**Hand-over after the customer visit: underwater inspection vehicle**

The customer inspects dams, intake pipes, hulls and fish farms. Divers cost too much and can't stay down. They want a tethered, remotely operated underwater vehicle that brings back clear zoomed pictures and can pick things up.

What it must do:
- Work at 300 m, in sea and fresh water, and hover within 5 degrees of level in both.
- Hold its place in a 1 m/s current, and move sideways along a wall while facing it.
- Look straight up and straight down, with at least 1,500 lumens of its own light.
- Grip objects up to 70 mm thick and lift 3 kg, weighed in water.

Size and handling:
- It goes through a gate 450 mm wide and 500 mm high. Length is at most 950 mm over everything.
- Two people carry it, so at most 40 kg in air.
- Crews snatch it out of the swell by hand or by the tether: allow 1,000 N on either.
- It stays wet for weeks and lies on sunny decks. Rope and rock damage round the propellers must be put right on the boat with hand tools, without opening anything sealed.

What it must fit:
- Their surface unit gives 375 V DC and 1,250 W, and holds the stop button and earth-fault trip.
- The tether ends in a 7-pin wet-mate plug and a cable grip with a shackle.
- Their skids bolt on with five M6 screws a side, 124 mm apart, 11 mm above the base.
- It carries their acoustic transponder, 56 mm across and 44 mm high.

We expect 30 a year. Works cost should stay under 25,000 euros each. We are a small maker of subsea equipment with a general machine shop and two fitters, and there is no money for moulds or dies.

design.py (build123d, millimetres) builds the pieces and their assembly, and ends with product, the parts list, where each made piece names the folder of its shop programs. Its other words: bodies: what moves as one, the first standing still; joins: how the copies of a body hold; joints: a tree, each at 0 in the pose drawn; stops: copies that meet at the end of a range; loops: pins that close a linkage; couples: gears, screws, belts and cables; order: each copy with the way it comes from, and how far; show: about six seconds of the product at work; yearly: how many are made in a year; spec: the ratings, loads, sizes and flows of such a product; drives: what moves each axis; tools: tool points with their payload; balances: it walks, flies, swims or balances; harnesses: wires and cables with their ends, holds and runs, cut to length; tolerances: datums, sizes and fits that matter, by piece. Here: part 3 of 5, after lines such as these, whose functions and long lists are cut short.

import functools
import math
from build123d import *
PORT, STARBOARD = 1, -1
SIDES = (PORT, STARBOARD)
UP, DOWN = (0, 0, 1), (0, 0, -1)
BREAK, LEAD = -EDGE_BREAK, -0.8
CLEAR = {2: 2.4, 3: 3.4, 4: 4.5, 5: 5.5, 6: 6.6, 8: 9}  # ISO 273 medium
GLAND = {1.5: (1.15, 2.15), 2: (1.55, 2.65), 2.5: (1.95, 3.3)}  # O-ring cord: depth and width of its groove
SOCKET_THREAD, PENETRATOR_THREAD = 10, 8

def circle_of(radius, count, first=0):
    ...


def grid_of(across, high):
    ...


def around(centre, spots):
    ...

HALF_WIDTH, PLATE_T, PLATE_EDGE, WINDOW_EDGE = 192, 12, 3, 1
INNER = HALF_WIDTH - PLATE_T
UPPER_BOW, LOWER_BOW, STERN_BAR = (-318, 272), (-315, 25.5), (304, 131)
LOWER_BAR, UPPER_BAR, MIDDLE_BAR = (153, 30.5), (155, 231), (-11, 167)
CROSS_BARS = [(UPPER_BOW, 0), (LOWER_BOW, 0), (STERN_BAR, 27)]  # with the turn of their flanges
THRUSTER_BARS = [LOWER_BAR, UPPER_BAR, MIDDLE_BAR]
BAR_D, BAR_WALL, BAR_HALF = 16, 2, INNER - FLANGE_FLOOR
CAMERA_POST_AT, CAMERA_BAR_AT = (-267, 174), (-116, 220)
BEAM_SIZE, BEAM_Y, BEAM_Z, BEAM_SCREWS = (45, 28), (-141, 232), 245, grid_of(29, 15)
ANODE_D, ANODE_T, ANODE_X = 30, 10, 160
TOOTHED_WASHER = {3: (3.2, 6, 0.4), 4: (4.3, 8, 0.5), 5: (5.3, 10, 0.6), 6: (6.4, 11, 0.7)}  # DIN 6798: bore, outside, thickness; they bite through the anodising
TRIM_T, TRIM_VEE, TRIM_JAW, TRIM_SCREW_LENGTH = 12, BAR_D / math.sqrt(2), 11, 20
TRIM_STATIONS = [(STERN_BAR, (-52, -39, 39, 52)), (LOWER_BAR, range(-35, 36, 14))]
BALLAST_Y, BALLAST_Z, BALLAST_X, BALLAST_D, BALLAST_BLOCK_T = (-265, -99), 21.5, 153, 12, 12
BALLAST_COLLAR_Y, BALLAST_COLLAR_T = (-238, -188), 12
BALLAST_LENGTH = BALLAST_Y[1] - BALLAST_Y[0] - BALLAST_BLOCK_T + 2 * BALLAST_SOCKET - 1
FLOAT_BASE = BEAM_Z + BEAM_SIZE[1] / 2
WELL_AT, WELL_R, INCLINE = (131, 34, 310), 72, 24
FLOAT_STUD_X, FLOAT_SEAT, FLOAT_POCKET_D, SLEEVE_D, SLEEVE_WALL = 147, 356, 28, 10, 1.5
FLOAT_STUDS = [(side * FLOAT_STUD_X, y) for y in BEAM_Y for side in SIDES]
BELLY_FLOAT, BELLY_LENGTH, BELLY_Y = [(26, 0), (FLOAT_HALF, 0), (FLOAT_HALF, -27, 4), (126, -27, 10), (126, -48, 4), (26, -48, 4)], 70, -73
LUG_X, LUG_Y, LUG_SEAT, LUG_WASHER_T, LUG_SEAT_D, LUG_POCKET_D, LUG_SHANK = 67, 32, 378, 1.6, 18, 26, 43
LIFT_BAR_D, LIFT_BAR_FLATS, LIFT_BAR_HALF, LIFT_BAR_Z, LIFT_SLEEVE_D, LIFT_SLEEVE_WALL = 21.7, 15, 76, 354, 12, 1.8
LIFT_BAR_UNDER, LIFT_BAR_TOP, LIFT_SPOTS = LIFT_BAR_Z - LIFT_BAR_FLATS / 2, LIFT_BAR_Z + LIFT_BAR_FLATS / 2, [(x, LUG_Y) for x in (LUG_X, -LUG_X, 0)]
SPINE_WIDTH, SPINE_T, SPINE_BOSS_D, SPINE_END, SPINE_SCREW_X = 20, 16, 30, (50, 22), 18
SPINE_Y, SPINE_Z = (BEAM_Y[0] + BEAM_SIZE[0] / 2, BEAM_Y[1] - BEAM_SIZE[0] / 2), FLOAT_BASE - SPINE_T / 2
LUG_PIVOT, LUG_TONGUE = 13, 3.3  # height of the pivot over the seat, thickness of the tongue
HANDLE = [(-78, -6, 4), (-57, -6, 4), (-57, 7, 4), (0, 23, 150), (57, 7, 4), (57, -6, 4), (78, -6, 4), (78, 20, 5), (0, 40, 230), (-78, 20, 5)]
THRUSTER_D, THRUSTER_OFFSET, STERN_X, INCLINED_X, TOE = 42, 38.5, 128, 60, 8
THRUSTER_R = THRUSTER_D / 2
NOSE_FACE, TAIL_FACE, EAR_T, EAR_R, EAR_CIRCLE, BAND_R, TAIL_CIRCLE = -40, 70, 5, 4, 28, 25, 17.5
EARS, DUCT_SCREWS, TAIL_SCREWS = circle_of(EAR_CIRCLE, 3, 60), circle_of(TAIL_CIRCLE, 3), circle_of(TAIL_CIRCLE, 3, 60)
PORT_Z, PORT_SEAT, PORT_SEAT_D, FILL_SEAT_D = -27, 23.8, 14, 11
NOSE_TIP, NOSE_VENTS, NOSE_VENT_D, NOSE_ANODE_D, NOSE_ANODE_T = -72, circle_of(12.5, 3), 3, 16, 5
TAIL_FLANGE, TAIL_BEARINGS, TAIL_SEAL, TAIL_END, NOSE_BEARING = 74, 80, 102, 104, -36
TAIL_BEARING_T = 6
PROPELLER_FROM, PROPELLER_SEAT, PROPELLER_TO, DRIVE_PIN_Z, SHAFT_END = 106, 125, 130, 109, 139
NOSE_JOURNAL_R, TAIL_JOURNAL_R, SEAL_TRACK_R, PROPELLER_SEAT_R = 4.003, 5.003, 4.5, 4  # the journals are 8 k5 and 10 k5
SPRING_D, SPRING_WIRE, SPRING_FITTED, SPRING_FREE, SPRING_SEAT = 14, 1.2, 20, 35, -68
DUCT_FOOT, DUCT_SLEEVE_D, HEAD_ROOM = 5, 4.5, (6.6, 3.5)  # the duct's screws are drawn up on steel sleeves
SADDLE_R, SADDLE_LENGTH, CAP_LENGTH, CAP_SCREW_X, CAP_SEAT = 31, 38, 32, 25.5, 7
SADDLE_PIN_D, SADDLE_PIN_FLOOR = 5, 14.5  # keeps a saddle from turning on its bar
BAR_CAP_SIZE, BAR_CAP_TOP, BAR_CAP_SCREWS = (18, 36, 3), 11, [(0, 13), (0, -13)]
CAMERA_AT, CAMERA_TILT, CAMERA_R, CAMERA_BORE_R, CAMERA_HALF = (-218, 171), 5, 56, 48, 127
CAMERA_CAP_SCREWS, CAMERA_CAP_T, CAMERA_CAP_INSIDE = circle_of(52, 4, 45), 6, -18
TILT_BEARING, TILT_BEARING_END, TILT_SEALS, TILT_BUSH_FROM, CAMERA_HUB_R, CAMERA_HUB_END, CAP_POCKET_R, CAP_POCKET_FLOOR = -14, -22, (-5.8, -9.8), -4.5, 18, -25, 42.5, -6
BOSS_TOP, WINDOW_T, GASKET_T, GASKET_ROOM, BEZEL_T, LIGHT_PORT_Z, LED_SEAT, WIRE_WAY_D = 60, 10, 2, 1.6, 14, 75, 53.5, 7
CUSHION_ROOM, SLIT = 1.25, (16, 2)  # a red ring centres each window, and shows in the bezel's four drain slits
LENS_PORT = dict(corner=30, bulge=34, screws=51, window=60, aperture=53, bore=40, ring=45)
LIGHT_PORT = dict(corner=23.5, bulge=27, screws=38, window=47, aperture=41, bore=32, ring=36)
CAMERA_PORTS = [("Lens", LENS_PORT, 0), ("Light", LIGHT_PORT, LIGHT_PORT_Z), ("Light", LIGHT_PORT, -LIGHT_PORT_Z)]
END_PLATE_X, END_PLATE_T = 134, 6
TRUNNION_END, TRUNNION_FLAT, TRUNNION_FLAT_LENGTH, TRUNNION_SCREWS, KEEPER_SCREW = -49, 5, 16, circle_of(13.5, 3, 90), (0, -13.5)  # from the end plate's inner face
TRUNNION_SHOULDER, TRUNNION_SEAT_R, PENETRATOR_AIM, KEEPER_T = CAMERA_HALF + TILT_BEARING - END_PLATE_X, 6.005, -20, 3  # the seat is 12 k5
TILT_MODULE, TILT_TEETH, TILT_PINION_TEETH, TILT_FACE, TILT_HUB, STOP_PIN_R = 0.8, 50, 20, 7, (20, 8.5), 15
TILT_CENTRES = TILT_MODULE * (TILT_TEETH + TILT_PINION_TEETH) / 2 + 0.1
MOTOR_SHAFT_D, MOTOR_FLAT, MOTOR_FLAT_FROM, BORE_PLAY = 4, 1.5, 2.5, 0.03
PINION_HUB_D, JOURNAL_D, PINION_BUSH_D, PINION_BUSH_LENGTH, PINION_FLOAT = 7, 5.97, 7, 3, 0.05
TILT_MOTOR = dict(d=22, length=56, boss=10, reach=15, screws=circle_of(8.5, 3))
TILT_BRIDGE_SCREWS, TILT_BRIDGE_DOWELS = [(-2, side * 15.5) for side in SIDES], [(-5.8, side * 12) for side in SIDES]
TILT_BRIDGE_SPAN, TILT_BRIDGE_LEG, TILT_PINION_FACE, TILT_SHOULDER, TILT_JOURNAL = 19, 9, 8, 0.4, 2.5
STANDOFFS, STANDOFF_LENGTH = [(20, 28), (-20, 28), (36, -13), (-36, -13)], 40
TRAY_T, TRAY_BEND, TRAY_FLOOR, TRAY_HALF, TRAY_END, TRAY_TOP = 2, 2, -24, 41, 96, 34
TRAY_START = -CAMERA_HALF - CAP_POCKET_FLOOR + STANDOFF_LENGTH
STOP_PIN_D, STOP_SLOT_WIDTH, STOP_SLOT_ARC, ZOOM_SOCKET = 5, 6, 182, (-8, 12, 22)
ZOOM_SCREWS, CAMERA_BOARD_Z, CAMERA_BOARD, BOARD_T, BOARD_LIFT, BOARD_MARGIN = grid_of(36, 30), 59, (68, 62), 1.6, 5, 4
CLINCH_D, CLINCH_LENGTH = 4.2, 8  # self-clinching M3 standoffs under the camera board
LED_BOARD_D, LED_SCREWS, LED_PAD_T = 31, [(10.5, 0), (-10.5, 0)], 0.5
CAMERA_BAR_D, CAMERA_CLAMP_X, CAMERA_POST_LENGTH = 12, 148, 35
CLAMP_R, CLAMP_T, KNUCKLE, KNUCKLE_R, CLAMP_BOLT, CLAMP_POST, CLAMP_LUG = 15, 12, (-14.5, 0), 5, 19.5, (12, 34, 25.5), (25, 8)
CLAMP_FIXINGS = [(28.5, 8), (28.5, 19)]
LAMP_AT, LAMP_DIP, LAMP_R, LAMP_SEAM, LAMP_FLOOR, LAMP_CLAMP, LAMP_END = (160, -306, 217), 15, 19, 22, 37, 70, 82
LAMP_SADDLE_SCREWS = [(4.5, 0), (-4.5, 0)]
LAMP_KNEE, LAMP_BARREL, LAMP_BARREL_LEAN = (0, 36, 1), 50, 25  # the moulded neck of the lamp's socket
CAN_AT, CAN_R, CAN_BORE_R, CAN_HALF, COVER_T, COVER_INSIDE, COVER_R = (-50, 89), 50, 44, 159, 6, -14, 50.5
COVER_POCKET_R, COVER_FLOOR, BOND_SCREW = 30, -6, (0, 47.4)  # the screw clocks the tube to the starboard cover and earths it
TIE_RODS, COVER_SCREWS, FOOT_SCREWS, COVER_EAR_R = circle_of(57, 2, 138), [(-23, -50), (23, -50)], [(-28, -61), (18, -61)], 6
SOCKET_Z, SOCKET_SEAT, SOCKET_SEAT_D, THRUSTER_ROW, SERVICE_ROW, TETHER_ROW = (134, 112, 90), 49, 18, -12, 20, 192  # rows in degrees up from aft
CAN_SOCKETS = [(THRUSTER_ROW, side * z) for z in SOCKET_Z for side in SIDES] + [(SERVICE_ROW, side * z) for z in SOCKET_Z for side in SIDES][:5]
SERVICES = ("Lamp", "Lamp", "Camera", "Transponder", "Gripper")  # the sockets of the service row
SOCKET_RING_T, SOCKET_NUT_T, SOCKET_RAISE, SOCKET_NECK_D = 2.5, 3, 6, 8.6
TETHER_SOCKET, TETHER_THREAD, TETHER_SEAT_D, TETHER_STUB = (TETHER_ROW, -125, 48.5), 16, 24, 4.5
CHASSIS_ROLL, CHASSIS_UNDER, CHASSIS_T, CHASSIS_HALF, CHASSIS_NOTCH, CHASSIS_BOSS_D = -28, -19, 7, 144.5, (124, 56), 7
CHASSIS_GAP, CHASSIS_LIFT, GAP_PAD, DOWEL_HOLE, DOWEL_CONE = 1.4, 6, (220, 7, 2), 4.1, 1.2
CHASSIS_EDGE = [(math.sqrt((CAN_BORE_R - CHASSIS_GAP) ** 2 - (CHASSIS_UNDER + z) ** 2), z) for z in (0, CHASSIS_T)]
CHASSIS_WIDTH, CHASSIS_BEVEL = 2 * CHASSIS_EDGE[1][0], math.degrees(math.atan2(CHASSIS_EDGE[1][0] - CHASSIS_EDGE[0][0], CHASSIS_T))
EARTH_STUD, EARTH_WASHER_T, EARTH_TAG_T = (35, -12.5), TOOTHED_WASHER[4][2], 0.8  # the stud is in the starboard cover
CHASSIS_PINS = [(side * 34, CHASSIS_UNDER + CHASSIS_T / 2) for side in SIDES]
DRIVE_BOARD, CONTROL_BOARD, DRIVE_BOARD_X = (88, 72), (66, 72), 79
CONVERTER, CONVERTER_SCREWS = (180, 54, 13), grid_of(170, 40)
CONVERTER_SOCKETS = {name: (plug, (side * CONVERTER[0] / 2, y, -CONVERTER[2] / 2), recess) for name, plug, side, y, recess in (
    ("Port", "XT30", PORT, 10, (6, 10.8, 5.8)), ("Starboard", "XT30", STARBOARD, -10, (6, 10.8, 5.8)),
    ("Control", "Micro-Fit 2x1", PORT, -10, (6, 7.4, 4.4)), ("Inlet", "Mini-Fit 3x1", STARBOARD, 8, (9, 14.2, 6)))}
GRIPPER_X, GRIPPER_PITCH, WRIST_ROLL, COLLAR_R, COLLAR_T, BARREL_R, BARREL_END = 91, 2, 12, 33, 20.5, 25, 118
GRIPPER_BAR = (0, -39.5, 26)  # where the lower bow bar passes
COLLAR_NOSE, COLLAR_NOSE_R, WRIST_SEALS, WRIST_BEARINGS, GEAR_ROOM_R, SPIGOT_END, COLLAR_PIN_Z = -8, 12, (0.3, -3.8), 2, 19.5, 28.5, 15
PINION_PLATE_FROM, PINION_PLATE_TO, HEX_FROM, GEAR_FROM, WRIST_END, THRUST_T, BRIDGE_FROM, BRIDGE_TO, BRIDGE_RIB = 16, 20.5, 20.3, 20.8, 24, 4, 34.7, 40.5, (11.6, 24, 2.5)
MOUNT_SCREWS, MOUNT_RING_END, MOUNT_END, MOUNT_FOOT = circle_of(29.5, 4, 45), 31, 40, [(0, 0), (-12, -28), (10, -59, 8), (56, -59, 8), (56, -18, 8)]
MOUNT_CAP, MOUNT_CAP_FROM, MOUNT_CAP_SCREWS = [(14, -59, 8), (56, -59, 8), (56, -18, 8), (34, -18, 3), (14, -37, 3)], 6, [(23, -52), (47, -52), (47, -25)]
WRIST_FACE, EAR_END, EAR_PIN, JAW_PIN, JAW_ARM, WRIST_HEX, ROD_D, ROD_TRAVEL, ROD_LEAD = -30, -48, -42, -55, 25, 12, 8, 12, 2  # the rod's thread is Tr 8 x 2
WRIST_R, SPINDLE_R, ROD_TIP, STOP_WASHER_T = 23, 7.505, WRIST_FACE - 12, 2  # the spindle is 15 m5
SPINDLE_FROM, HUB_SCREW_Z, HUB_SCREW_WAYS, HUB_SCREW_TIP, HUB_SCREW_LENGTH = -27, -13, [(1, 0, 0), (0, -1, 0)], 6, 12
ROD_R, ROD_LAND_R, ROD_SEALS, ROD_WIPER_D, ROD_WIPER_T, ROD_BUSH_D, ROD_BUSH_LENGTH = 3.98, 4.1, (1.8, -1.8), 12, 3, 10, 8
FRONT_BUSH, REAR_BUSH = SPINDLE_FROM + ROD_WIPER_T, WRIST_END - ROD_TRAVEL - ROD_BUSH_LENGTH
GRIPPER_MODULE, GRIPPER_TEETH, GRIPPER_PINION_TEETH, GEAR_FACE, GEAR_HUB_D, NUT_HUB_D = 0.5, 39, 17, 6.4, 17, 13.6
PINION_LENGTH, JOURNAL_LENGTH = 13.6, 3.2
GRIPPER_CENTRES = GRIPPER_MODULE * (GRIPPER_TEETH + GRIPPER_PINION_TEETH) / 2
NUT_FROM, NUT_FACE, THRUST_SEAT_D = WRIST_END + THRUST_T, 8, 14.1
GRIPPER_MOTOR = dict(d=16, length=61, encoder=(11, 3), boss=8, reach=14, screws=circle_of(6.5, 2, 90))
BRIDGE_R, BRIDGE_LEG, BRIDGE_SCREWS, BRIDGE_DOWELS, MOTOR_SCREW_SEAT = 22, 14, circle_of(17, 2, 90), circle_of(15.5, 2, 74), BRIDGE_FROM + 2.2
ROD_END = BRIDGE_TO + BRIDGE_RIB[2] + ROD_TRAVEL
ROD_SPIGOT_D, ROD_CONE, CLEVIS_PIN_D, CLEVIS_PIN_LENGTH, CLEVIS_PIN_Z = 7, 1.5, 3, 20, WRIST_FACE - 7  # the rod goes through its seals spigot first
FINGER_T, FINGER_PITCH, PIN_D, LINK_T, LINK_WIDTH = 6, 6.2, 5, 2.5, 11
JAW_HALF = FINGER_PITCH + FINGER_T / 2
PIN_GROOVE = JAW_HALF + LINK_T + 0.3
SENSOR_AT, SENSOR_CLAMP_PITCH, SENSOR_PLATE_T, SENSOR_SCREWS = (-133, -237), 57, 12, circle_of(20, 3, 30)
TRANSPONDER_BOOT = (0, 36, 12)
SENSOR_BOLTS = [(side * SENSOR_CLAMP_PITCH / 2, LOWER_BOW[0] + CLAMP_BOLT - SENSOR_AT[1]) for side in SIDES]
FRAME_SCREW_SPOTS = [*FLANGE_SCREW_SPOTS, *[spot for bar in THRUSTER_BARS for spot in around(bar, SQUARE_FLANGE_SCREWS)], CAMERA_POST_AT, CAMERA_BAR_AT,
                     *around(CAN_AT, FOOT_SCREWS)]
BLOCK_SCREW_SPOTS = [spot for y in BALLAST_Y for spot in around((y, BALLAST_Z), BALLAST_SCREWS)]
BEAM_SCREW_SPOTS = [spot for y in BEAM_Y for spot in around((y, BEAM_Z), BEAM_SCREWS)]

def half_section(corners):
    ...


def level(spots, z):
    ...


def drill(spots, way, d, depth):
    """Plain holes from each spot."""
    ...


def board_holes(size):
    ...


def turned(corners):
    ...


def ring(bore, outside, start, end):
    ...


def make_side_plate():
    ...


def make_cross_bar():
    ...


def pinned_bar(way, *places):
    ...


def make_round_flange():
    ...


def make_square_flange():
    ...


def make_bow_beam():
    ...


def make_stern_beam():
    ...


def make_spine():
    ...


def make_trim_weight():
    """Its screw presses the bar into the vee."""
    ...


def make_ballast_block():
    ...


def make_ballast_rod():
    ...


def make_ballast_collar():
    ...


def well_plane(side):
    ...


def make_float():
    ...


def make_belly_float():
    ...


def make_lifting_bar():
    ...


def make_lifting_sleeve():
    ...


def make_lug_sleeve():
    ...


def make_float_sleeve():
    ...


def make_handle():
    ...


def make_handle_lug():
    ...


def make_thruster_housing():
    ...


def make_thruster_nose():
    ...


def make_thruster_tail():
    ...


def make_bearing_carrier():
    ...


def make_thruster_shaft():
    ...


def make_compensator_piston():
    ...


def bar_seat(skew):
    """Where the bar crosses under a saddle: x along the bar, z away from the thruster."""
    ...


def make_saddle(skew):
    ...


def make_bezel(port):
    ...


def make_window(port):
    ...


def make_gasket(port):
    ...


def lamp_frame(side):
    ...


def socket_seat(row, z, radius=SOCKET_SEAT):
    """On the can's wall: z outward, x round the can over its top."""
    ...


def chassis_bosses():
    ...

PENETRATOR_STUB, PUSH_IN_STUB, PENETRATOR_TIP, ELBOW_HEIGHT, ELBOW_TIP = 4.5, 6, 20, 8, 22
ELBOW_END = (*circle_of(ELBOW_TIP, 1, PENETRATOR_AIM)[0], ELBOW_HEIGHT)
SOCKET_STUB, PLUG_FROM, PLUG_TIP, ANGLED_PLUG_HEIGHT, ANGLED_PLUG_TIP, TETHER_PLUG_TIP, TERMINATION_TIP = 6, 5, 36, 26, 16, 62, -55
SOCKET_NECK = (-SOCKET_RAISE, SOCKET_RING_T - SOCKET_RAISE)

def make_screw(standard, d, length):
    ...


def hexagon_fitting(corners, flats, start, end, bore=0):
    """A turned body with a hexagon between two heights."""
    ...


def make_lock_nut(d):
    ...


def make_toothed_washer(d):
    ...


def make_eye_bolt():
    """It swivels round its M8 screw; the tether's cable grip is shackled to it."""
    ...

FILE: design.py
def make_shaft_seal():
    """A sprung lip faces the oil, and a second lip the sea."""
    r = SEAL_TRACK_R
    return turned([(r, 0), (11, 0, -0.5), (11, 7, -0.5), (9, 7), (9, 2), (6.7, 2), (7, 6.5), (6.1, 6.5), (r, 5.2), (r, 4.8), (5.9, 2), (r, 0.4)])


def make_rod_wiper():
    r, lip = ROD_WIPER_D / 2, ROD_R - 0.1
    return turned([(lip, 0.2), (4.5, 0.2), (5, 1.5), (5, 0), (r, 0), (r, ROD_WIPER_T, BREAK), (4.4, ROD_WIPER_T), (4.4, 1.8), (lip, 0.6)])


def make_gear_motor(motor):
    r, length = motor["d"] / 2, motor["length"]
    with BuildPart() as case:
        revolve(half_section([(0, -length), (r - 0.2, -length, BREAK), (r - 0.2, -length / 2), (r, -length / 2), (r, 0), (motor["boss"] / 2, 0), (motor["boss"] / 2, 1.5), (0, 1.5)]), Axis.Z)
        drill(level(motor["screws"], 0), DOWN, 2, 5)  # M2
        drill([(0, 0, 2)], DOWN, MOTOR_SHAFT_D + 0.1, 8)
        if "encoder" in motor:
            with Locations((0, 0, -length)):
                Cylinder(motor["encoder"][0] / 2, motor["encoder"][1], align=(Align.CENTER, Align.CENTER, Align.MAX))
    return case.part


def make_penetrator():
    r = PENETRATOR_THREAD / 2
    return hexagon_fitting([(0, -PENETRATOR_STUB), (r, -PENETRATOR_STUB), (r, 0), (5, 0), (5, 13), (3.8, PENETRATOR_TIP), (0, PENETRATOR_TIP)], 11, 0, 5)


def make_oil_valve():
    return hexagon_fitting([(0, -4.5), (2.5, -4.5), (2.5, 6, BREAK), (0, 6)], 8, 0, 3)

def moulded_neck(points, radius):
    """A round neck through the points."""
    with BuildPart() as neck:
        with BuildLine() as path:
            FilletPolyline(*points, radius=radius + 0.3)
        with BuildSketch(Plane(points[0], z_dir=Vector(points[1]) - Vector(points[0]))):
            Circle(radius)
        sweep(path=path.line)
    return neck.part


def make_port_plug():
    r = PENETRATOR_THREAD / 2
    return hexagon_fitting([(0, -PENETRATOR_STUB), (r, -PENETRATOR_STUB), (r, 1), (0, 1)], 11, 0, 3)


def make_test_plug():
    """Pushed into the trunnion on its O-ring, and kept by one screw."""
    with BuildPart() as plug:
        revolve(half_section([(0, -PUSH_IN_STUB), (3.98, -PUSH_IN_STUB, BREAK), (3.98, 0), (6, 0), (6, KEEPER_T), (0, KEEPER_T)]), Axis.Z)
        with BuildSketch():
            SlotCenterPoint((0, KEEPER_SCREW[1] / 2), KEEPER_SCREW, 9)
        extrude(amount=KEEPER_T)
        drill(level([KEEPER_SCREW], 0), UP, CLEAR[4], KEEPER_T)
    return plug.part


def make_angled_penetrator():
    with BuildPart() as elbow:
        add(make_test_plug())
        add(moulded_neck([(0, 0, 1), (0, 0, ELBOW_HEIGHT), ELBOW_END], 4.5))
    return elbow.part


def lamp_barrel():
    """The inline socket's axis, from its knee."""
    return Pos(LAMP_KNEE) * Rot(LAMP_BARREL_LEAN - 90, 0, 0)


def make_lamp_socket():
    with BuildPart() as socket:
        add(make_port_plug())
        add(moulded_neck([(0, 0, 1), (0, 0, ELBOW_HEIGHT + 1), LAMP_KNEE, (lamp_barrel() * Pos(0, 0, 10)).position], 4))
        add(lamp_barrel() * turned([(0, 4), (4.5, 4), (7, 14), (7, LAMP_BARREL + 4), (6, LAMP_BARREL + 4), (6, LAMP_BARREL + 14), (0, LAMP_BARREL + 14)]))
    return socket.part


def make_bulkhead_socket():
    r = SOCKET_THREAD / 2
    return hexagon_fitting([(0, -SOCKET_STUB), (r, -SOCKET_STUB), (r, 0), (6, 0), (6, 14), (0, 14)], 14, 0, 4)


def make_service_socket():
    r, neck, tip = SOCKET_THREAD / 2, SOCKET_NECK_D / 2, -SOCKET_RAISE - SOCKET_STUB
    return hexagon_fitting([(0, tip), (r, tip), (r, SOCKET_NECK[0]), (neck, SOCKET_NECK[0]), (neck, SOCKET_NECK[1]), (r, SOCKET_NECK[1]), (r, 0), (6, 0), (6, 14), (0, 14)], 14, 0, 4)


def make_socket_nut():
    return hexagon_fitting([(0, 0), (6, 0), (6, SOCKET_NUT_T), (0, SOCKET_NUT_T)], 14, 0, SOCKET_NUT_T, SOCKET_THREAD)


def make_tether_socket():
    r = TETHER_THREAD / 2
    return hexagon_fitting([(0, -TETHER_STUB), (r, -TETHER_STUB), (r, 0), (9, 0), (9, 14), (0, 14)], 20, 0, 4)


def fluted(corners, radius, start, end):
    with BuildPart() as body:
        revolve(half_section(corners), Axis.Z)
        drill(level(circle_of(radius + 0.8, 8, 22.5), start), UP, 3.4, end - start)
    return body.part


def make_cable_plug():
    return fluted([(0, 14), (6, 14), (6, PLUG_FROM), (8, PLUG_FROM), (8, 21, LEAD), (6, 21), (6, 27), (4, PLUG_TIP), (0, PLUG_TIP)], 8, 12, 21)


def make_angled_plug():
    with BuildPart() as plug:
        add(fluted([(0, 14), (6, 14), (6, PLUG_FROM), (8, PLUG_FROM), (8, 20, LEAD), (0, 20)], 8, 12, 20))
        add(moulded_neck([(0, 0, 18), (0, 0, ANGLED_PLUG_HEIGHT), (ANGLED_PLUG_TIP, 0, ANGLED_PLUG_HEIGHT)], 5))
    return plug.part


def make_tether_plug():
    return fluted([(0, 14), (9, 14), (9, PLUG_FROM), (12, PLUG_FROM, 2), (12, 48, 2), (8, 48), (6, TETHER_PLUG_TIP), (0, TETHER_PLUG_TIP)], 12, 26, 48)


def make_gripper_plug():
    return fluted([(0, 14), (6, 14), (6, PLUG_FROM), (9.5, PLUG_FROM, 1), (9.5, 44, 1), (6, 44), (4, TETHER_PLUG_TIP), (0, TETHER_PLUG_TIP)], 9.5, 30, 44)


def make_tether_termination():
    return turned([(0, TERMINATION_TIP), (6, TERMINATION_TIP), (16, -25), (24, -25, LEAD), (24, -19.2), (THRUSTER_R, -19.2), (THRUSTER_R, 19.2), (24, 19.2), (24, 28, LEAD), (14, 28), (14, 38), (10, 38), (10, 26), (0, 26)])


def make_vent_valve():
    r = SOCKET_THREAD / 2
    with BuildPart() as valve:
        add(fluted([(0, -7), (r, -7), (r, 0), (12.5, 0), (12.5, 11.5), (12, 12), (12.5, 12.5), (12.5, 26, BREAK), (8, 26, LEAD), (8, 20), (4, 20), (4, 23), (0, 23)], 12.5, 0, 26))
        with BuildSketch(Plane.XY.offset(23)):
            RegularPolygon(2, 6, major_radius=False)
        extrude(amount=-2, mode=Mode.SUBTRACT)
    return valve.part


def make_depth_sensor():
    r = SOCKET_THREAD / 2
    with BuildPart() as sensor:
        add(hexagon_fitting([(0, COVER_INSIDE - COVER_T), (4, COVER_INSIDE - COVER_T), (4, -7), (r, -7), (r, 0), (7, 0), (7, 10, LEAD), (0, 10)], 16, 0, 6))
        with Locations((0, 0, COVER_INSIDE - COVER_T)):
            Box(3.2, 5.4, 5, mode=Mode.SUBTRACT)  # JST SH 4
    return sensor.part


def make_standoff():
    with BuildPart() as standoff:
        add(hexagon_fitting([(0, -6), (1.5, -6), (1.5, 1), (0, 1)], 5.5, 0, STANDOFF_LENGTH))
        drill([(0, 0, STANDOFF_LENGTH)], DOWN, 3, 8)
    return standoff.part


def make_zoom_camera():
    with BuildPart() as block:
        with Locations((-3, 0, 0)):
            Box(62, 44, 44)
        chamfer(block.edges().filter_by(Axis.X), 2)
        with BuildSketch(Plane.YZ):
            Circle(17)
        extrude(amount=-43)
        drill([(-43, 0, 0)], (1, 0, 0), 28, 2)
        with Locations(ZOOM_SOCKET):
            Box(11, 3.8, 6, mode=Mode.SUBTRACT)  # JST ZH 6
        drill([(x, TRAY_FLOOR + TRAY_T, z) for x, z in ZOOM_SCREWS], (0, 1, 0), 3, 6)
    return block.part


def make_converter():
    with BuildPart() as converter:
        Box(*CONVERTER, align=(Align.CENTER, Align.CENTER, Align.MAX))
        drill(level(CONVERTER_SCREWS, 0), DOWN, CLEAR[3], CONVERTER[2])
        drill(level(CONVERTER_SCREWS, -4), DOWN, 6.5, CONVERTER[2])
        for _, mouth, (depth, *across) in CONVERTER_SOCKETS.values():
            with Locations(mouth):
                Box(2 * depth, *across, mode=Mode.SUBTRACT)
    return converter.part


def make_transponder():
    with BuildPart() as unit:
        revolve(half_section([(0, 0), (28, 0, LEAD), (28, 24, 2), (25, 24), (25, 44, 3), (0, 44)]), Axis.Z)
        with BuildSketch(Plane.XZ):
            with Locations((0, 17)):
                RectangleRounded(40, 14, 3)
        extrude(amount=30)
        with BuildSketch(Plane.XZ):
            with Locations((-12, 17), (12, 17)):
                Circle(6)  # its two capped ports
        extrude(amount=38)
        with BuildSketch(Plane.XZ):
            with Locations(TRANSPONDER_BOOT[::2]):
                Circle(5)
        extrude(amount=-TRANSPONDER_BOOT[1])
        drill(level(SENSOR_SCREWS, 0), UP, 4, 10)
        drill([(-8, -17, 44)], DOWN, 3, 2)  # its pressure port
    return unit.part


def make_port_retainer():
    with BuildPart() as retainer:
        with BuildSketch(Plane.XZ.offset(38)):
            with Locations((0, 17)):
                SlotOverall(32, 7)
                Circle(5.5)
        extrude(amount=2.5)
    return retainer.part


def make_board(size):
    with BuildPart() as board:
        with BuildSketch():
            Rectangle(*size)
            with Locations(board_holes(size)):
                Circle(1.6, mode=Mode.SUBTRACT)
        extrude(amount=BOARD_T)
    return board.part


def make_led_board(thickness=BOARD_T):
    with BuildPart() as board:
        with BuildSketch():
            Circle(LED_BOARD_D / 2)
            with Locations(LED_SCREWS):
                Circle(1.6, mode=Mode.SUBTRACT)
        extrude(amount=thickness)
    return board.part


def make_led_pad():
    with BuildPart() as pad:
        add(make_led_board(LED_PAD_T))
        Hole(WIRE_WAY_D / 2)
    return pad.part


def make_lamp_led():
    with BuildPart() as module:
        add(make_led_board())
        Cylinder(4.4, BOARD_T + 1.5, align=(Align.CENTER, Align.CENTER, Align.MIN))
    return module.part


def make_motor_shaft(motor):
    with BuildPart() as shaft:
        revolve(half_section([(0, -6), (MOTOR_SHAFT_D / 2, -6), (MOTOR_SHAFT_D / 2, motor["reach"], BREAK), (0, motor["reach"])]), Axis.Z)
        with Locations((MOTOR_FLAT, 0, MOTOR_FLAT_FROM)):
            Box(MOTOR_SHAFT_D, MOTOR_SHAFT_D, motor["reach"], align=(Align.MIN, Align.CENTER, Align.MIN), mode=Mode.SUBTRACT)
    return shaft.part


def make_gap_pad():
    """Leads the tray's heat to the can's wall, which squeezes it by a quarter."""
    with BuildPart() as pad:
        Box(*GAP_PAD, align=(Align.CENTER, Align.CENTER, Align.MIN))
    return pad.part


# ======== Pieces that come in several sizes
def make_stern_bar():
    return pinned_bar((0, 1, 0), 0)


def make_thruster_bar():
    return pinned_bar((0, 1, 0), STERN_X, -STERN_X)


def make_middle_bar():
    return pinned_bar((1, 0, 0), INCLINED_X, -INCLINED_X)


def make_right_skewed_stern_saddle():
    return make_saddle(TOE)


def make_left_skewed_stern_saddle():
    return make_saddle(-TOE)


def make_port_inclined_saddle():
    return make_saddle(INCLINE)


def make_starboard_inclined_saddle():
    return make_saddle(-INCLINE)


def make_tether_saddle():
    return make_saddle(0)


def make_lens_bezel():
    return make_bezel(LENS_PORT)


def make_light_bezel():
    return make_bezel(LIGHT_PORT)


def make_lens_window():
    return make_window(LENS_PORT)


def make_light_window():
    return make_window(LIGHT_PORT)


def make_lens_gasket():
    return make_gasket(LENS_PORT)


def make_light_gasket():
    return make_gasket(LIGHT_PORT)


def make_camera_board():
    return make_board(CAMERA_BOARD)


def make_drive_board():
    return make_board(DRIVE_BOARD)


def make_control_board():
    return make_board(CONTROL_BOARD)


# ======== Where each copy stands
PLACES = {}
SIDE_VIEW, FLIP = Plane.YZ.location, Rot(0, 180, 0)


def place(name, *locations):
    PLACES.setdefault(name, []).extend(locations)


def lift(z):
    return Pos(0, 0, z)


def facing(way):
    return FLIP if way < 0 else Pos()


def at(point, way, across=None):
    return (Plane(point, z_dir=way) if across is None else Plane(point, across, way)).location


def on_side(spot, x, way=1):
    return SIDE_VIEW * Pos(*spot, x) * facing(way)


def pattern(frame, spots, z=0, way=1):
    return [frame * Pos(x, y, z) * facing(way) for x, y in spots]


def place_bearing(name, location):
    place(f"{name} inner ring", location)
    place(f"{name} outer ring", location)


def place_bonding(name, d, *seats):
    """Screws on toothed washers, which make their joint conduct."""
    place(f"{name} washer", *seats)
    place(f"{name} screw", *[seat * lift(TOOTHED_WASHER[d][2]) for seat in seats])


def place_bar_cap(seat):
    place("Bar cap", seat)
    place("Bar cap screw", *pattern(seat, BAR_CAP_SCREWS, BAR_CAP_TOP))


def place_saddle(frame, skew):
    place(SADDLES[skew], frame)
    place("Thruster cap", frame)
    place("Thruster cap screw", *[frame * at((side * CAP_SCREW_X, CAP_SEAT, 0), (0, 1, 0)) for side in SIDES])
    seat = frame * bar_seat(skew).location
    place("Saddle pin", seat * lift(0.1 - SADDLE_PIN_FLOOR))
    place_bar_cap(seat)


def place_clamp(frame, bolt, over, head):
    place("Clamp body", frame)
    place("Clamp cap", frame)
    place("Clamp hinge screw", *pattern(frame, [KNUCKLE], head * CLAMP_T / 2, head))
    place("Clamp hinge nut", *pattern(frame, [KNUCKLE], -head * CLAMP_T / 2, -head))
    place(bolt, frame * at((CLAMP_BOLT, -CLAMP_LUG[1], 0), (0, -1, 0)))
    place("Clamp nut", frame * at((CLAMP_BOLT, CLAMP_POST[2] + over, 0), (0, 1, 0)))


def clamp_frame(x, bar, axis, away):
    """A thruster's clamp on its bar: z along the thruster, y away from the bar."""
    return at(Vector(x, *bar) + Vector(away) * THRUSTER_OFFSET, axis, Vector(away).cross(Vector(axis)))


SADDLES = {TOE: "Right-skewed stern saddle", -TOE: "Left-skewed stern saddle", INCLINE: "Port inclined saddle", -INCLINE: "Starboard inclined saddle", 0: "Tether saddle"}
toed = lambda side: (-side * math.sin(math.radians(TOE)), math.cos(math.radians(TOE)), 0)
# name, clamp, skew of the bar, roll that turns the cable port away from the bar
THRUSTERS = [*[(f"lower {name}", clamp_frame(side * STERN_X, LOWER_BAR, toed(side), UP), side * TOE, 90 - 60 * side) for name, side in (("port", PORT), ("starboard", STARBOARD))],
             *[(f"upper {name}", clamp_frame(side * STERN_X, UPPER_BAR, toed(side), DOWN), -side * TOE, 90 + 60 * side) for name, side in (("port", PORT), ("starboard", STARBOARD))],
             *[(f"inclined {name}", clamp_frame(side * INCLINED_X, MIDDLE_BAR, well_plane(side).z_dir, (0, 1, 0)), side * INCLINE, 90 - 60 * side) for name, side in (("port", PORT), ("starboard", STARBOARD))]]
MOTORS = [clamp * Rot(0, 0, roll) for _, clamp, _, roll in THRUSTERS]
TERMINATION = clamp_frame(0, STERN_BAR, (0, 1, 0), UP)
TILT_AXIS = on_side(CAMERA_AT, 0)
CAMERA = TILT_AXIS * Rot(0, 0, CAMERA_TILT)
CAN = on_side(CAN_AT, 0)
CHASSIS = CAN * Rot(0, 0, CHASSIS_ROLL) * at((0, CHASSIS_UNDER, 0), (0, 1, 0), UP)
GRIPPER = at((GRIPPER_X, *LOWER_BOW), (0, 1, 0), (-1, 0, 0)) * Rot(GRIPPER_PITCH, 0, 0) * Pos(-Vector(GRIPPER_BAR))
HAND = GRIPPER * Rot(0, 0, -WRIST_ROLL)
TRANSPONDER = Pos(*SENSOR_AT, LOWER_BOW[1] + CLAMP_POST[2] + SENSOR_PLATE_T)


def place_frame():
    place("Side plate", on_side((0, 0), INNER), on_side((0, 0), -HALF_WIDTH))
    for bar, turn in CROSS_BARS:
        place("Stern bar" if bar == STERN_BAR else "Cross bar", on_side(bar, 0))
        place("Round flange", *[on_side(bar, side * INNER) * Rot(0, 0, turn) * facing(-side) for side in SIDES])
    for bar in THRUSTER_BARS:
        place("Middle bar" if bar == MIDDLE_BAR else "Thruster bar", on_side(bar, 0))
        place("Square flange", *[on_side(bar, side * INNER, -side) for side in SIDES])
    for name, y in zip(("Bow beam", "Stern beam"), BEAM_Y):
        place(name, on_side((y, BEAM_Z), 0))
    under = Pos(0, BEAM_Y[1], FLOAT_BASE - BEAM_SIZE[1]) * FLIP
    place("Spine", lift(SPINE_Z))
    for y, way in zip(BEAM_Y, (-1, 1)):
        seats = [at((side * SPINE_SCREW_X, y + way * BEAM_SIZE[0] / 2, SPINE_Z), (0, way, 0)) for side in SIDES]
        place("Spine washer", *seats)
        place("Spine screw", *[seat * lift(1.6) for seat in seats])
    place("Tether eye", at((0, BEAM_Y[1] + BEAM_SIZE[0] / 2, BEAM_Z), (0, 1, 0), UP))
    for bar, places in TRIM_STATIONS:
        place("Trim weight", *[on_side(bar, x - TRIM_T / 2) for x in places])
        place("Trim screw", *[Pos(x, *bar) * lift(BAR_D / 2 + TRIM_SCREW_LENGTH) for x in places])
    for side in SIDES:
        place("Anode", under * Pos(side * ANODE_X, 0))
        place("Anode screw", under * Pos(side * ANODE_X, 0, ANODE_T))
        place("Block screw", *[on_side(spot, side * HALF_WIDTH, side) for spot in BLOCK_SCREW_SPOTS])
        for name, spots, size, bonded in (("Frame", FRAME_SCREW_SPOTS, 5, len(FOOT_SCREWS)), ("Beam", BEAM_SCREW_SPOTS, 6, len(BEAM_SCREWS))):
            seats = [on_side(spot, side * HALF_WIDTH, side) for spot in spots]
            place(f"{name} screw", *seats[:-bonded])
            place_bonding(name, size, *seats[-bonded:])  # to the can's feet and to the stern beam
        place("Ballast block", *[at((side * INNER, y, BALLAST_Z), (0, way, 0), (-side, 0, 0)) for y, way in zip(BALLAST_Y, SIDES)])
        rod = at((side * BALLAST_X, 0, BALLAST_Z), (0, 1, 0), DOWN)
        place("Ballast rod", rod * lift((sum(BALLAST_Y) - BALLAST_LENGTH) / 2))
        for y in BALLAST_COLLAR_Y:
            place("Ballast collar", rod * lift(y))
            place("Collar screw", rod * at((BALLAST_D / 2 + 10, 0, y + BALLAST_COLLAR_T / 2), (1, 0, 0)))


def place_float():
    place("Float", Pos())
    place("Belly float", *[at((0, BELLY_Y, FLOAT_BASE), (0, -side, 0), (side, 0, 0)) for side in SIDES])
    place("Lifting bar", on_side((LUG_Y, LIFT_BAR_Z), 0))
    place("Lifting sleeve", Pos(0, LUG_Y, FLOAT_BASE))
    place("Lifting screw", Pos(0, LUG_Y, LIFT_BAR_TOP))
    for name, z in (("Float sleeve", FLOAT_BASE), ("Float stud", FLOAT_SEAT + 16), ("Float washer", FLOAT_SEAT), ("Float nut", FLOAT_SEAT + 1.6)):
        place(name, *pattern(Pos(), FLOAT_STUDS, z))
    place("Stud cap", *pattern(Pos(), FLOAT_STUDS[2:], FLOAT_SEAT + 8.6))
    place("Handle", Pos(0, LUG_Y, LUG_SEAT + LUG_PIVOT) * Plane.XZ.location)
    for side in SIDES:
        lug = Pos(side * LUG_X, LUG_Y)
        place("Handle lug", lug * lift(LUG_SEAT))
        place("Lug washer", lug * lift(LUG_SEAT - LUG_WASHER_T))
        place("Lug sleeve", lug * lift(LIFT_BAR_TOP))
        place("Lug nut", lug * lift(LIFT_BAR_UNDER) * FLIP)
        place("Handle washer", *[lug * at((way * LUG_TONGUE / 2, 0, LUG_SEAT + LUG_PIVOT), (way, 0, 0)) for way in SIDES])
        place("Handle screw", at((-side * HANDLE[0][0], LUG_Y, LUG_SEAT + LUG_PIVOT), (side, 0, 0)))


def place_thrusters():
    for k, ((name, clamp, skew, _), motor) in enumerate(zip(THRUSTERS, MOTORS)):
        place_saddle(clamp, skew)
        for piece in ("Thruster housing", "Thruster nose", "Thruster tail", "Bearing carrier", "Thruster shaft", "Thruster stator", "Thruster rotor", "Diaphragm", "Compensator piston",
                      "Inclined duct" if "inclined" in name else "Stern duct"):
            place(piece, motor)
        place("Left propeller" if k % 2 else "Right propeller", motor)
        place("Compensator spring", motor * lift(SPRING_SEAT))
        place_bearing("Nose bearing", motor * lift(NOSE_BEARING))
        for z in (TAIL_BEARINGS, TAIL_BEARINGS + TAIL_BEARING_T):
            place_bearing("Tail bearing", motor * lift(z))
        place("Shaft seal", motor * lift(TAIL_SEAL) * FLIP)
        place("Tail O-ring", motor * lift(64.1))
        place("Carrier O-ring", motor * lift(-35.9))
        place_bonding("Nose", 3, *pattern(motor, EARS, NOSE_FACE - EAR_T, -1))
        place("Thruster anode", motor * lift(NOSE_TIP) * FLIP)
        place("Thruster anode screw", motor * lift(NOSE_TIP - NOSE_ANODE_T) * FLIP)
        place("Tail screw", *pattern(motor, TAIL_SCREWS, TAIL_FLANGE))
        place("Duct sleeve", *pattern(motor, DUCT_SCREWS, TAIL_FLANGE))
        place("Duct screw", *pattern(motor, DUCT_SCREWS, TAIL_FLANGE + DUCT_FOOT))
        place("Drive pin", motor * at((-8, 0, DRIVE_PIN_Z), (1, 0, 0)))
        place("Propeller nut", motor * lift(PROPELLER_TO))
        place("Thruster penetrator", motor * at((PORT_SEAT, 0, PORT_Z), (1, 0, 0), (0, 1, 0)))
        place("Oil valve", motor * at((-PORT_SEAT, 0, PORT_Z), (-1, 0, 0)))
    place_saddle(TERMINATION, 0)
    place("Tether termination", TERMINATION)


def place_leds(name, seat):
    place(name, seat)
    place("LED screw", *pattern(seat, LED_SCREWS, BOARD_T))


def place_camera():
    place("Camera tube", CAMERA)
    for name, port, z in CAMERA_PORTS:
        sight = CAMERA * at((0, 0, z), (-1, 0, 0), (0, 1, 0))
        place(f"{name} O-ring", sight * lift(BOSS_TOP - GLAND[2][0] / 2))
        place(f"{name} window", sight * lift(BOSS_TOP))
        place(f"{name} gasket", sight * lift(BOSS_TOP + WINDOW_T))
        place(f"{name} bezel", sight * lift(BOSS_TOP))
        place(f"{name} cushion ring", sight * lift(BOSS_TOP + SLIT[1] / 2))
        place("Bezel screw", *pattern(sight, grid_of(port["screws"], port["screws"]), BOSS_TOP + BEZEL_T - 0.6))
        if z:
            place("LED pad", sight * lift(LED_SEAT))
            place_leds("LED board", sight * lift(LED_SEAT + LED_PAD_T))
    for side in SIDES:
        cap, fixed = CAMERA * facing(side) * lift(CAMERA_HALF), TILT_AXIS * facing(side) * lift(END_PLATE_X)
        place("Camera cap", cap)
        place("Camera cap screw", *pattern(cap, CAMERA_CAP_SCREWS, CAMERA_CAP_T))
        place("Camera O-ring", cap * lift(-12.35), cap * lift(-5.35))
        place("Trunnion O-ring", *[cap * lift(z - GLAND[2][1] / 2) for z in TILT_SEALS])
        place("Tilt bush", cap * lift(TILT_BUSH_FROM))
        place_bearing("Tilt bearing", cap * lift(TILT_BEARING_END))
        place("Tilt circlip", cap * lift(TILT_BEARING_END) * FLIP)
        place("Trunnion", fixed)
        place("Trunnion screw", *pattern(fixed, TRUNNION_SCREWS, END_PLATE_T))
        place("Camera penetrator" if side == PORT else "Test plug", fixed * lift(END_PLATE_T))
        place("Keeper screw", fixed * Pos(*KEEPER_SCREW, END_PLATE_T + KEEPER_T))
        place("Camera end plate", TILT_AXIS * lift(side * (END_PLATE_X + END_PLATE_T / 2) - END_PLATE_T / 2))
        place("Camera post", on_side(CAMERA_POST_AT, side * INNER, -side))
        place_clamp(on_side(CAMERA_POST_AT, side * (CAMERA_CLAMP_X + CLAMP_T / 2)), "Camera clamp bolt", 0, STARBOARD)
        for spot in around(CAMERA_POST_AT, CLAMP_FIXINGS):
            place("Clamp spacer", on_side(spot, side * (END_PLATE_X + END_PLATE_T), side))
            place("Clamp fixing screw", on_side(spot, side * (CAMERA_CLAMP_X + CLAMP_T), side))
    place("Camera bar", on_side(CAMERA_BAR_AT, 0))
    gear_z = -END_PLATE_X - TRUNNION_END - TILT_FACE
    place("Tilt gear", TILT_AXIS * lift(gear_z))
    place("Tilt stop pin", TILT_AXIS * Pos(0, STOP_PIN_R, gear_z + 0.7))
    place("Gear set screw", TILT_AXIS * at((0, TRUNNION_FLAT + 5, gear_z - TILT_HUB[1] / 2), (0, 1, 0)))
    motor = CAMERA * Pos(TILT_CENTRES, 0, TRAY_START + TRAY_T) * Rot(180, 0, 0)
    place("Tilt motor", motor)
    mesh = (180 + CAMERA_TILT * TILT_TEETH) / TILT_PINION_TEETH
    place("Tilt motor shaft", motor * Rot(0, 0, -mesh))
    place("Motor screw", *pattern(motor, TILT_MOTOR["screws"], TRAY_T))
    place("Tilt pinion", CAMERA * Pos(TILT_CENTRES, 0, gear_z + (TILT_FACE - TILT_PINION_FACE) / 2) * Rot(0, 0, mesh))
    plate, bridge = motor * lift(TRAY_T), motor * lift(TRAY_T + PINION_BUSH_LENGTH)
    place("Tilt plate", plate)
    place("Tilt bridge", bridge)
    place("Pinion bush", plate, bridge * lift(TILT_BRIDGE_LEG))
    place("Bridge dowel", *pattern(motor, TILT_BRIDGE_DOWELS))
    place("Tilt bridge screw", *pattern(motor, TILT_BRIDGE_SCREWS, 0, -1))
    place("Camera tray", CAMERA)
    place("Tray standoff", *pattern(CAMERA, STANDOFFS, TRAY_START - STANDOFF_LENGTH))
    place("Tray screw", *pattern(CAMERA, STANDOFFS, TRAY_START + TRAY_T))
    place("Zoom camera", CAMERA)
    place("Zoom camera screw", *[CAMERA * at((x, TRAY_FLOOR, z), (0, -1, 0)) for x, z in ZOOM_SCREWS])
    deck = CAMERA * at((0, TRAY_FLOOR, CAMERA_BOARD_Z), (0, 1, 0), (1, 0, 0))
    place("Board standoff", *pattern(deck, board_holes(CAMERA_BOARD)))
    place("Camera board", deck * lift(CLINCH_LENGTH))
    place("Camera board screw", *pattern(deck, board_holes(CAMERA_BOARD), CLINCH_LENGTH + BOARD_T))


def place_lamps():
    for side in SIDES:
        lamp = lamp_frame(side)
        for piece in ("Lamp body", "Lamp head", "Lamp ring", "Lamp window", "Lamp reflector"):
            place(piece, lamp)
        place("Lamp window O-ring", lamp * lift(14.3))
        place("Lamp O-ring", lamp * lift(LAMP_SEAM + 1.25))
        place_leds("Lamp LED", lamp * lift(LAMP_FLOOR) * FLIP)
        place("Lamp socket", lamp * lift(LAMP_END))
        for piece in ("Lamp plug", "Lamp plug ferrule"):
            place(piece, lamp * lift(LAMP_END) * lamp_barrel() * lift(LAMP_BARREL))
        seat = lamp * at((0, 0, LAMP_CLAMP), (side, 0, 0), UP)
        place("Lamp saddle", seat)
        place("Lamp saddle screw", *pattern(seat, LAMP_SADDLE_SCREWS, END_PLATE_X - LAMP_AT[0], -1))
        place_bar_cap(seat)


def place_can():
    place("Can tube", CAN)
    place("Tie rod", *pattern(CAN, TIE_RODS, 175))
    for name, side in (("Port", PORT), ("Starboard", STARBOARD)):
        cover, outside = CAN * facing(side) * lift(CAN_HALF), CAN_HALF + COVER_T
        place(f"{name} cover", cover)
        place(f"{name} can foot", cover)
        place("Cover O-ring", cover * lift(-9.85), cover * lift(-3.85))
        place("Tie rod washer", *pattern(CAN, TIE_RODS, side * outside, side))
        place("Tie rod nut", *pattern(CAN, TIE_RODS, side * (outside + 1), side))
        place_bonding("Cover", 5, *pattern(CAN, COVER_SCREWS, side * outside, side))
        place("Vent valve" if side == PORT else "Depth sensor", cover * lift(COVER_T))
        place("Tray dowel", *[CHASSIS * at((side * (CHASSIS_HALF - 8), y, CHASSIS_T / 2), (side, 0, 0)) for y, _ in CHASSIS_PINS])
        place("Drive board", CHASSIS * Pos(side * DRIVE_BOARD_X, 0, CHASSIS_T + BOARD_LIFT) * Rot(0, 0, 90 - 90 * side))
    stud = PLACES["Starboard cover"][0] * Pos(*EARTH_STUD, COVER_INSIDE) * FLIP
    place("Earth washer", stud)
    place("Earth stud", stud * lift(EARTH_WASHER_T + EARTH_TAG_T))
    place("Electronics tray", CHASSIS)
    place("Gap pad", *[CHASSIS * Rot(0, 0, turn) * Pos(0, (CHASSIS_EDGE[0][0] + CHASSIS_EDGE[1][0]) / 2, CHASSIS_T / 2) * Rot(-90 - CHASSIS_BEVEL, 0, 0) for turn in (0, 180)])
    place_bonding("Bond", 3, PLACES["Starboard cover"][0] * Pos(*BOND_SCREW, COVER_T))
    place("Control board", CHASSIS * lift(CHASSIS_T + BOARD_LIFT))
    place("Board screw", *pattern(CHASSIS, chassis_bosses(), CHASSIS_T + BOARD_LIFT + BOARD_T))
    place("Power converter", CHASSIS)
    place("Converter screw", *pattern(CHASSIS, CONVERTER_SCREWS, -4, -1))
    names = [*6 * [("Bulkhead socket", "Thruster plug")], *[(f"{service} bulkhead socket", f"{service} angled plug") for service in SERVICES], ("Tether socket", "Tether plug")]
    for socket, pair in zip([*CAN_SOCKETS, TETHER_SOCKET], names):
        seat, aimed = CAN * socket_seat(*socket), socket[0] == SERVICE_ROW
        for name in pair:
            place(name, seat * lift(SOCKET_RAISE if aimed else 0))
        if aimed:
            place("Socket sealing ring", seat)
            place("Socket nut", seat * lift(SOCKET_RING_T))

def place_gripper():
    for piece in ("Gripper collar", "Gripper barrel", "Gripper mount", "Gripper mount cap", "Pinion plate", "Motor bridge"):
        place(piece, GRIPPER)
    place("Mount screw", *pattern(GRIPPER, MOUNT_SCREWS, MOUNT_RING_END))
    place("Mount cap screw", *pattern(GRIPPER, MOUNT_CAP_SCREWS, MOUNT_CAP_FROM, -1))
    place("Bridge dowel", *pattern(GRIPPER, BRIDGE_DOWELS, PINION_PLATE_TO - 4))
    for z in (PINION_PLATE_TO - PINION_BUSH_LENGTH, BRIDGE_FROM):
        place("Pinion bush", *pattern(GRIPPER, circle_of(GRIPPER_CENTRES, 2), z))
    place("Bridge screw", *pattern(GRIPPER, BRIDGE_SCREWS, BRIDGE_TO))
    place("Barrel O-ring", GRIPPER * lift(24.3))
    place("Wrist O-ring", *[GRIPPER * lift(z - GLAND[2][1] / 2) for z in WRIST_SEALS])
    place("Gripper socket", GRIPPER * lift(BARREL_END))
    place("Gripper plug", GRIPPER * lift(BARREL_END))
    for z in (WRIST_BEARINGS, WRIST_BEARINGS + 7):
        place_bearing("Wrist bearing", GRIPPER * lift(z))
    mesh = Rot(0, 0, WRIST_ROLL * GRIPPER_TEETH / GRIPPER_PINION_TEETH)
    for name, x in (("Wrist", GRIPPER_CENTRES), ("Grip", -GRIPPER_CENTRES)):
        motor = GRIPPER * Pos(x, 0, BRIDGE_TO) * FLIP
        place(f"{name} motor", motor)
        place(f"{name} motor shaft", GRIPPER * Pos(x, 0, BRIDGE_TO) * mesh * Rot(180, 0, 0))
        place("Gripper motor screw", *pattern(motor, GRIPPER_MOTOR["screws"], BRIDGE_TO - MOTOR_SCREW_SEAT))
    place("Gripper pinion", GRIPPER * Pos(GRIPPER_CENTRES, 0, GEAR_FROM) * mesh,
          GRIPPER * Pos(-GRIPPER_CENTRES, 0, GEAR_FROM + PINION_LENGTH) * mesh * Rot(180, 0, 0))
    place("Nut gear", HAND * lift(NUT_FROM))
    for race in (GRIPPER * lift(NUT_FROM) * FLIP, GRIPPER * lift(NUT_FROM + NUT_FACE)):
        place("Thrust bearing shaft race", race)
        place("Thrust bearing housing race", race)
    for piece in ("Wrist", "Wrist spindle", "Push rod", "Clevis"):
        place(piece, HAND)
    place("Hub screw", *[HAND * at((0, 0, HUB_SCREW_Z), way) * lift(HUB_SCREW_TIP + HUB_SCREW_LENGTH) for way in HUB_SCREW_WAYS])
    place("Wrist circlip", HAND * lift(PINION_PLATE_FROM + 0.05))
    place("Wrist gear", HAND * lift(GEAR_FROM))
    place("Rod O-ring", *[HAND * lift(z - GLAND[1.5][1] / 2) for z in ROD_SEALS])
    place("Rod bush", HAND * lift(FRONT_BUSH), HAND * lift(REAR_BUSH))
    place("Rod wiper", HAND * lift(SPINDLE_FROM))
    place("Clevis pin", HAND * at((0, -CLEVIS_PIN_LENGTH / 2, CLEVIS_PIN_Z), (0, 1, 0)))
    place("Stop washer", HAND * lift(ROD_END))
    place("Stop screw", HAND * lift(ROD_END + STOP_WASHER_T))
    upright = lambda x, y, z, way=1: HAND * at((x, y, z), (0, way, 0), (way, 0, 0))
    place("Jaw finger", upright(0, 0, JAW_PIN, -1), *[upright(0, way * FINGER_PITCH, JAW_PIN) for way in SIDES])
    place("Finger spacer", *[upright(-JAW_ARM, way * (FINGER_T + FINGER_PITCH) / 2, JAW_PIN) for way in SIDES], upright(JAW_ARM, 0, JAW_PIN))
    for x in (-JAW_ARM, JAW_ARM):
        place("Jaw link", *[upright(x, way * (JAW_HALF + 0.15), (EAR_PIN + JAW_PIN) / 2, way) * Rot(0, 0, 90) for way in SIDES])
    for x, z in [*[(x, z) for x in (-JAW_ARM, JAW_ARM) for z in (EAR_PIN, JAW_PIN)], (0, JAW_PIN)]:
        place("Link pin", upright(x, 0, z))
        place("Pin clip", *[upright(x, way * (PIN_GROOVE + 0.05), z, way) * Rot(0, 0, 90) for way in SIDES])


def place_transponder():
    place("Transponder", TRANSPONDER)
    place("Port cap retainer", TRANSPONDER)
    place("Transponder plate", TRANSPONDER * lift(-SENSOR_PLATE_T))
    place("Transponder screw", *pattern(TRANSPONDER, SENSOR_SCREWS, -SENSOR_PLATE_T, -1))
    for x, _ in SENSOR_BOLTS:
        place_clamp(on_side(LOWER_BOW, SENSOR_AT[0] + x), "Transponder clamp bolt", SENSOR_PLATE_T + 0.8, STARBOARD if x > 0 else PORT)
    place("Transponder washer", *pattern(TRANSPONDER, SENSOR_BOLTS))


for place_all in (place_frame, place_float, place_thrusters, place_camera, place_lamps, place_can, place_gripper, place_transponder):
    place_all()


def placed(name, piece):
    return [location * piece for location in PLACES[name]]


if __name__ == "__main__":
    assembly = Compound(children=[
        *placed("Side plate", make_side_plate()),  # Side plate
        *placed("Cross bar", make_cross_bar()),  # Cross bar
        *placed("Stern bar", make_stern_bar()),  # Stern bar
        *placed("Round flange", make_round_flange()),  # Round flange
        *placed("Thruster bar", make_thruster_bar()),  # Thruster bar
        *placed("Middle bar", make_middle_bar()),  # Middle bar
        *placed("Square flange", make_square_flange()),  # Square flange
        *placed("Bow beam", make_bow_beam()),  # Bow beam
        *placed("Stern beam", make_stern_beam()),  # Stern beam
        *placed("Spine", make_spine()),  # Spine
        *placed("Spine screw", make_screw("ISO4762", 6, 60)),  # Spine screw
        *placed("Spine washer", ring(6.4, 12, 0, 1.6)),  # Spine washer
        *placed("Tether eye", make_eye_bolt()),  # Tether eye
        *placed("Trim weight", make_trim_weight()),  # Trim weight
        *placed("Trim screw", make_screw("ISO4762", 6, TRIM_SCREW_LENGTH)),  # Trim screw
        *placed("Ballast block", make_ballast_block()),  # Ballast block
        *placed("Ballast rod", make_ballast_rod()),  # Ballast rod
        *placed("Ballast collar", make_ballast_collar()),  # Ballast collar
        *placed("Frame screw", make_screw("ISO7380", 5, 20)),  # Frame screw
        *placed("Frame washer", make_toothed_washer(5)),  # Frame washer
        *placed("Block screw", make_screw("ISO7380", 5, 25)),  # Block screw
        *placed("Beam screw", make_screw("ISO7380", 6, 25)),  # Beam screw
        *placed("Beam washer", make_toothed_washer(6)),  # Beam washer
        *placed("Collar screw", make_screw("ISO4762", 4, 10)),  # Collar screw
        *placed("Anode", ring(CLEAR[6], ANODE_D, 0, ANODE_T)),  # Anode
        *placed("Anode screw", make_screw("ISO7380", 6, 20)),  # Anode screw
        *placed("Float", make_float()),  # Float
        *placed("Float sleeve", make_float_sleeve()),  # Float sleeve
        *placed("Belly float", make_belly_float()),  # Belly float
        *placed("Lifting bar", make_lifting_bar()),  # Lifting bar
        *placed("Lifting sleeve", make_lifting_sleeve()),  # Lifting sleeve
        *placed("Lifting screw", make_screw("ISO4762", 8, 120)),  # Lifting screw
        *placed("Lug sleeve", make_lug_sleeve()),  # Lug sleeve
        *placed("Handle", make_handle()),  # Handle
        *placed("Handle lug", make_handle_lug()),  # Handle lug
        *placed("Float stud", make_screw("ROD", 6, 125)),  # Float stud
        *placed("Float washer", ring(6.4, 18, 0, 1.6)),  # Float washer
        *placed("Float nut", make_lock_nut(6)),  # Float nut
        *placed("Stud cap", turned([(3, 0), (4, 0), (4, 20, 3), (0, 20), (0, 14), (3, 14)])),  # Stud cap
        *placed("Lug washer", ring(8.4, 16, 0, LUG_WASHER_T)),  # Lug washer
        *placed("Lug nut", make_lock_nut(8)),  # Lug nut
        *placed("Handle washer", ring(5.3, 10, 0, 0.5)),  # Handle washer
        *placed("Handle screw", make_screw("ISO4762", 5, 20)),  # Handle screw
        *placed("Thruster housing", make_thruster_housing()),  # Thruster housing
        *placed("Thruster nose", make_thruster_nose()),  # Thruster nose
        *placed("Thruster tail", make_thruster_tail()),  # Thruster tail
        *placed("Bearing carrier", make_bearing_carrier()),  # Bearing carrier
        *placed("Thruster shaft", make_thruster_shaft()),  # Thruster shaft
        *placed("Compensator piston", make_compensator_piston()),  # Compensator piston
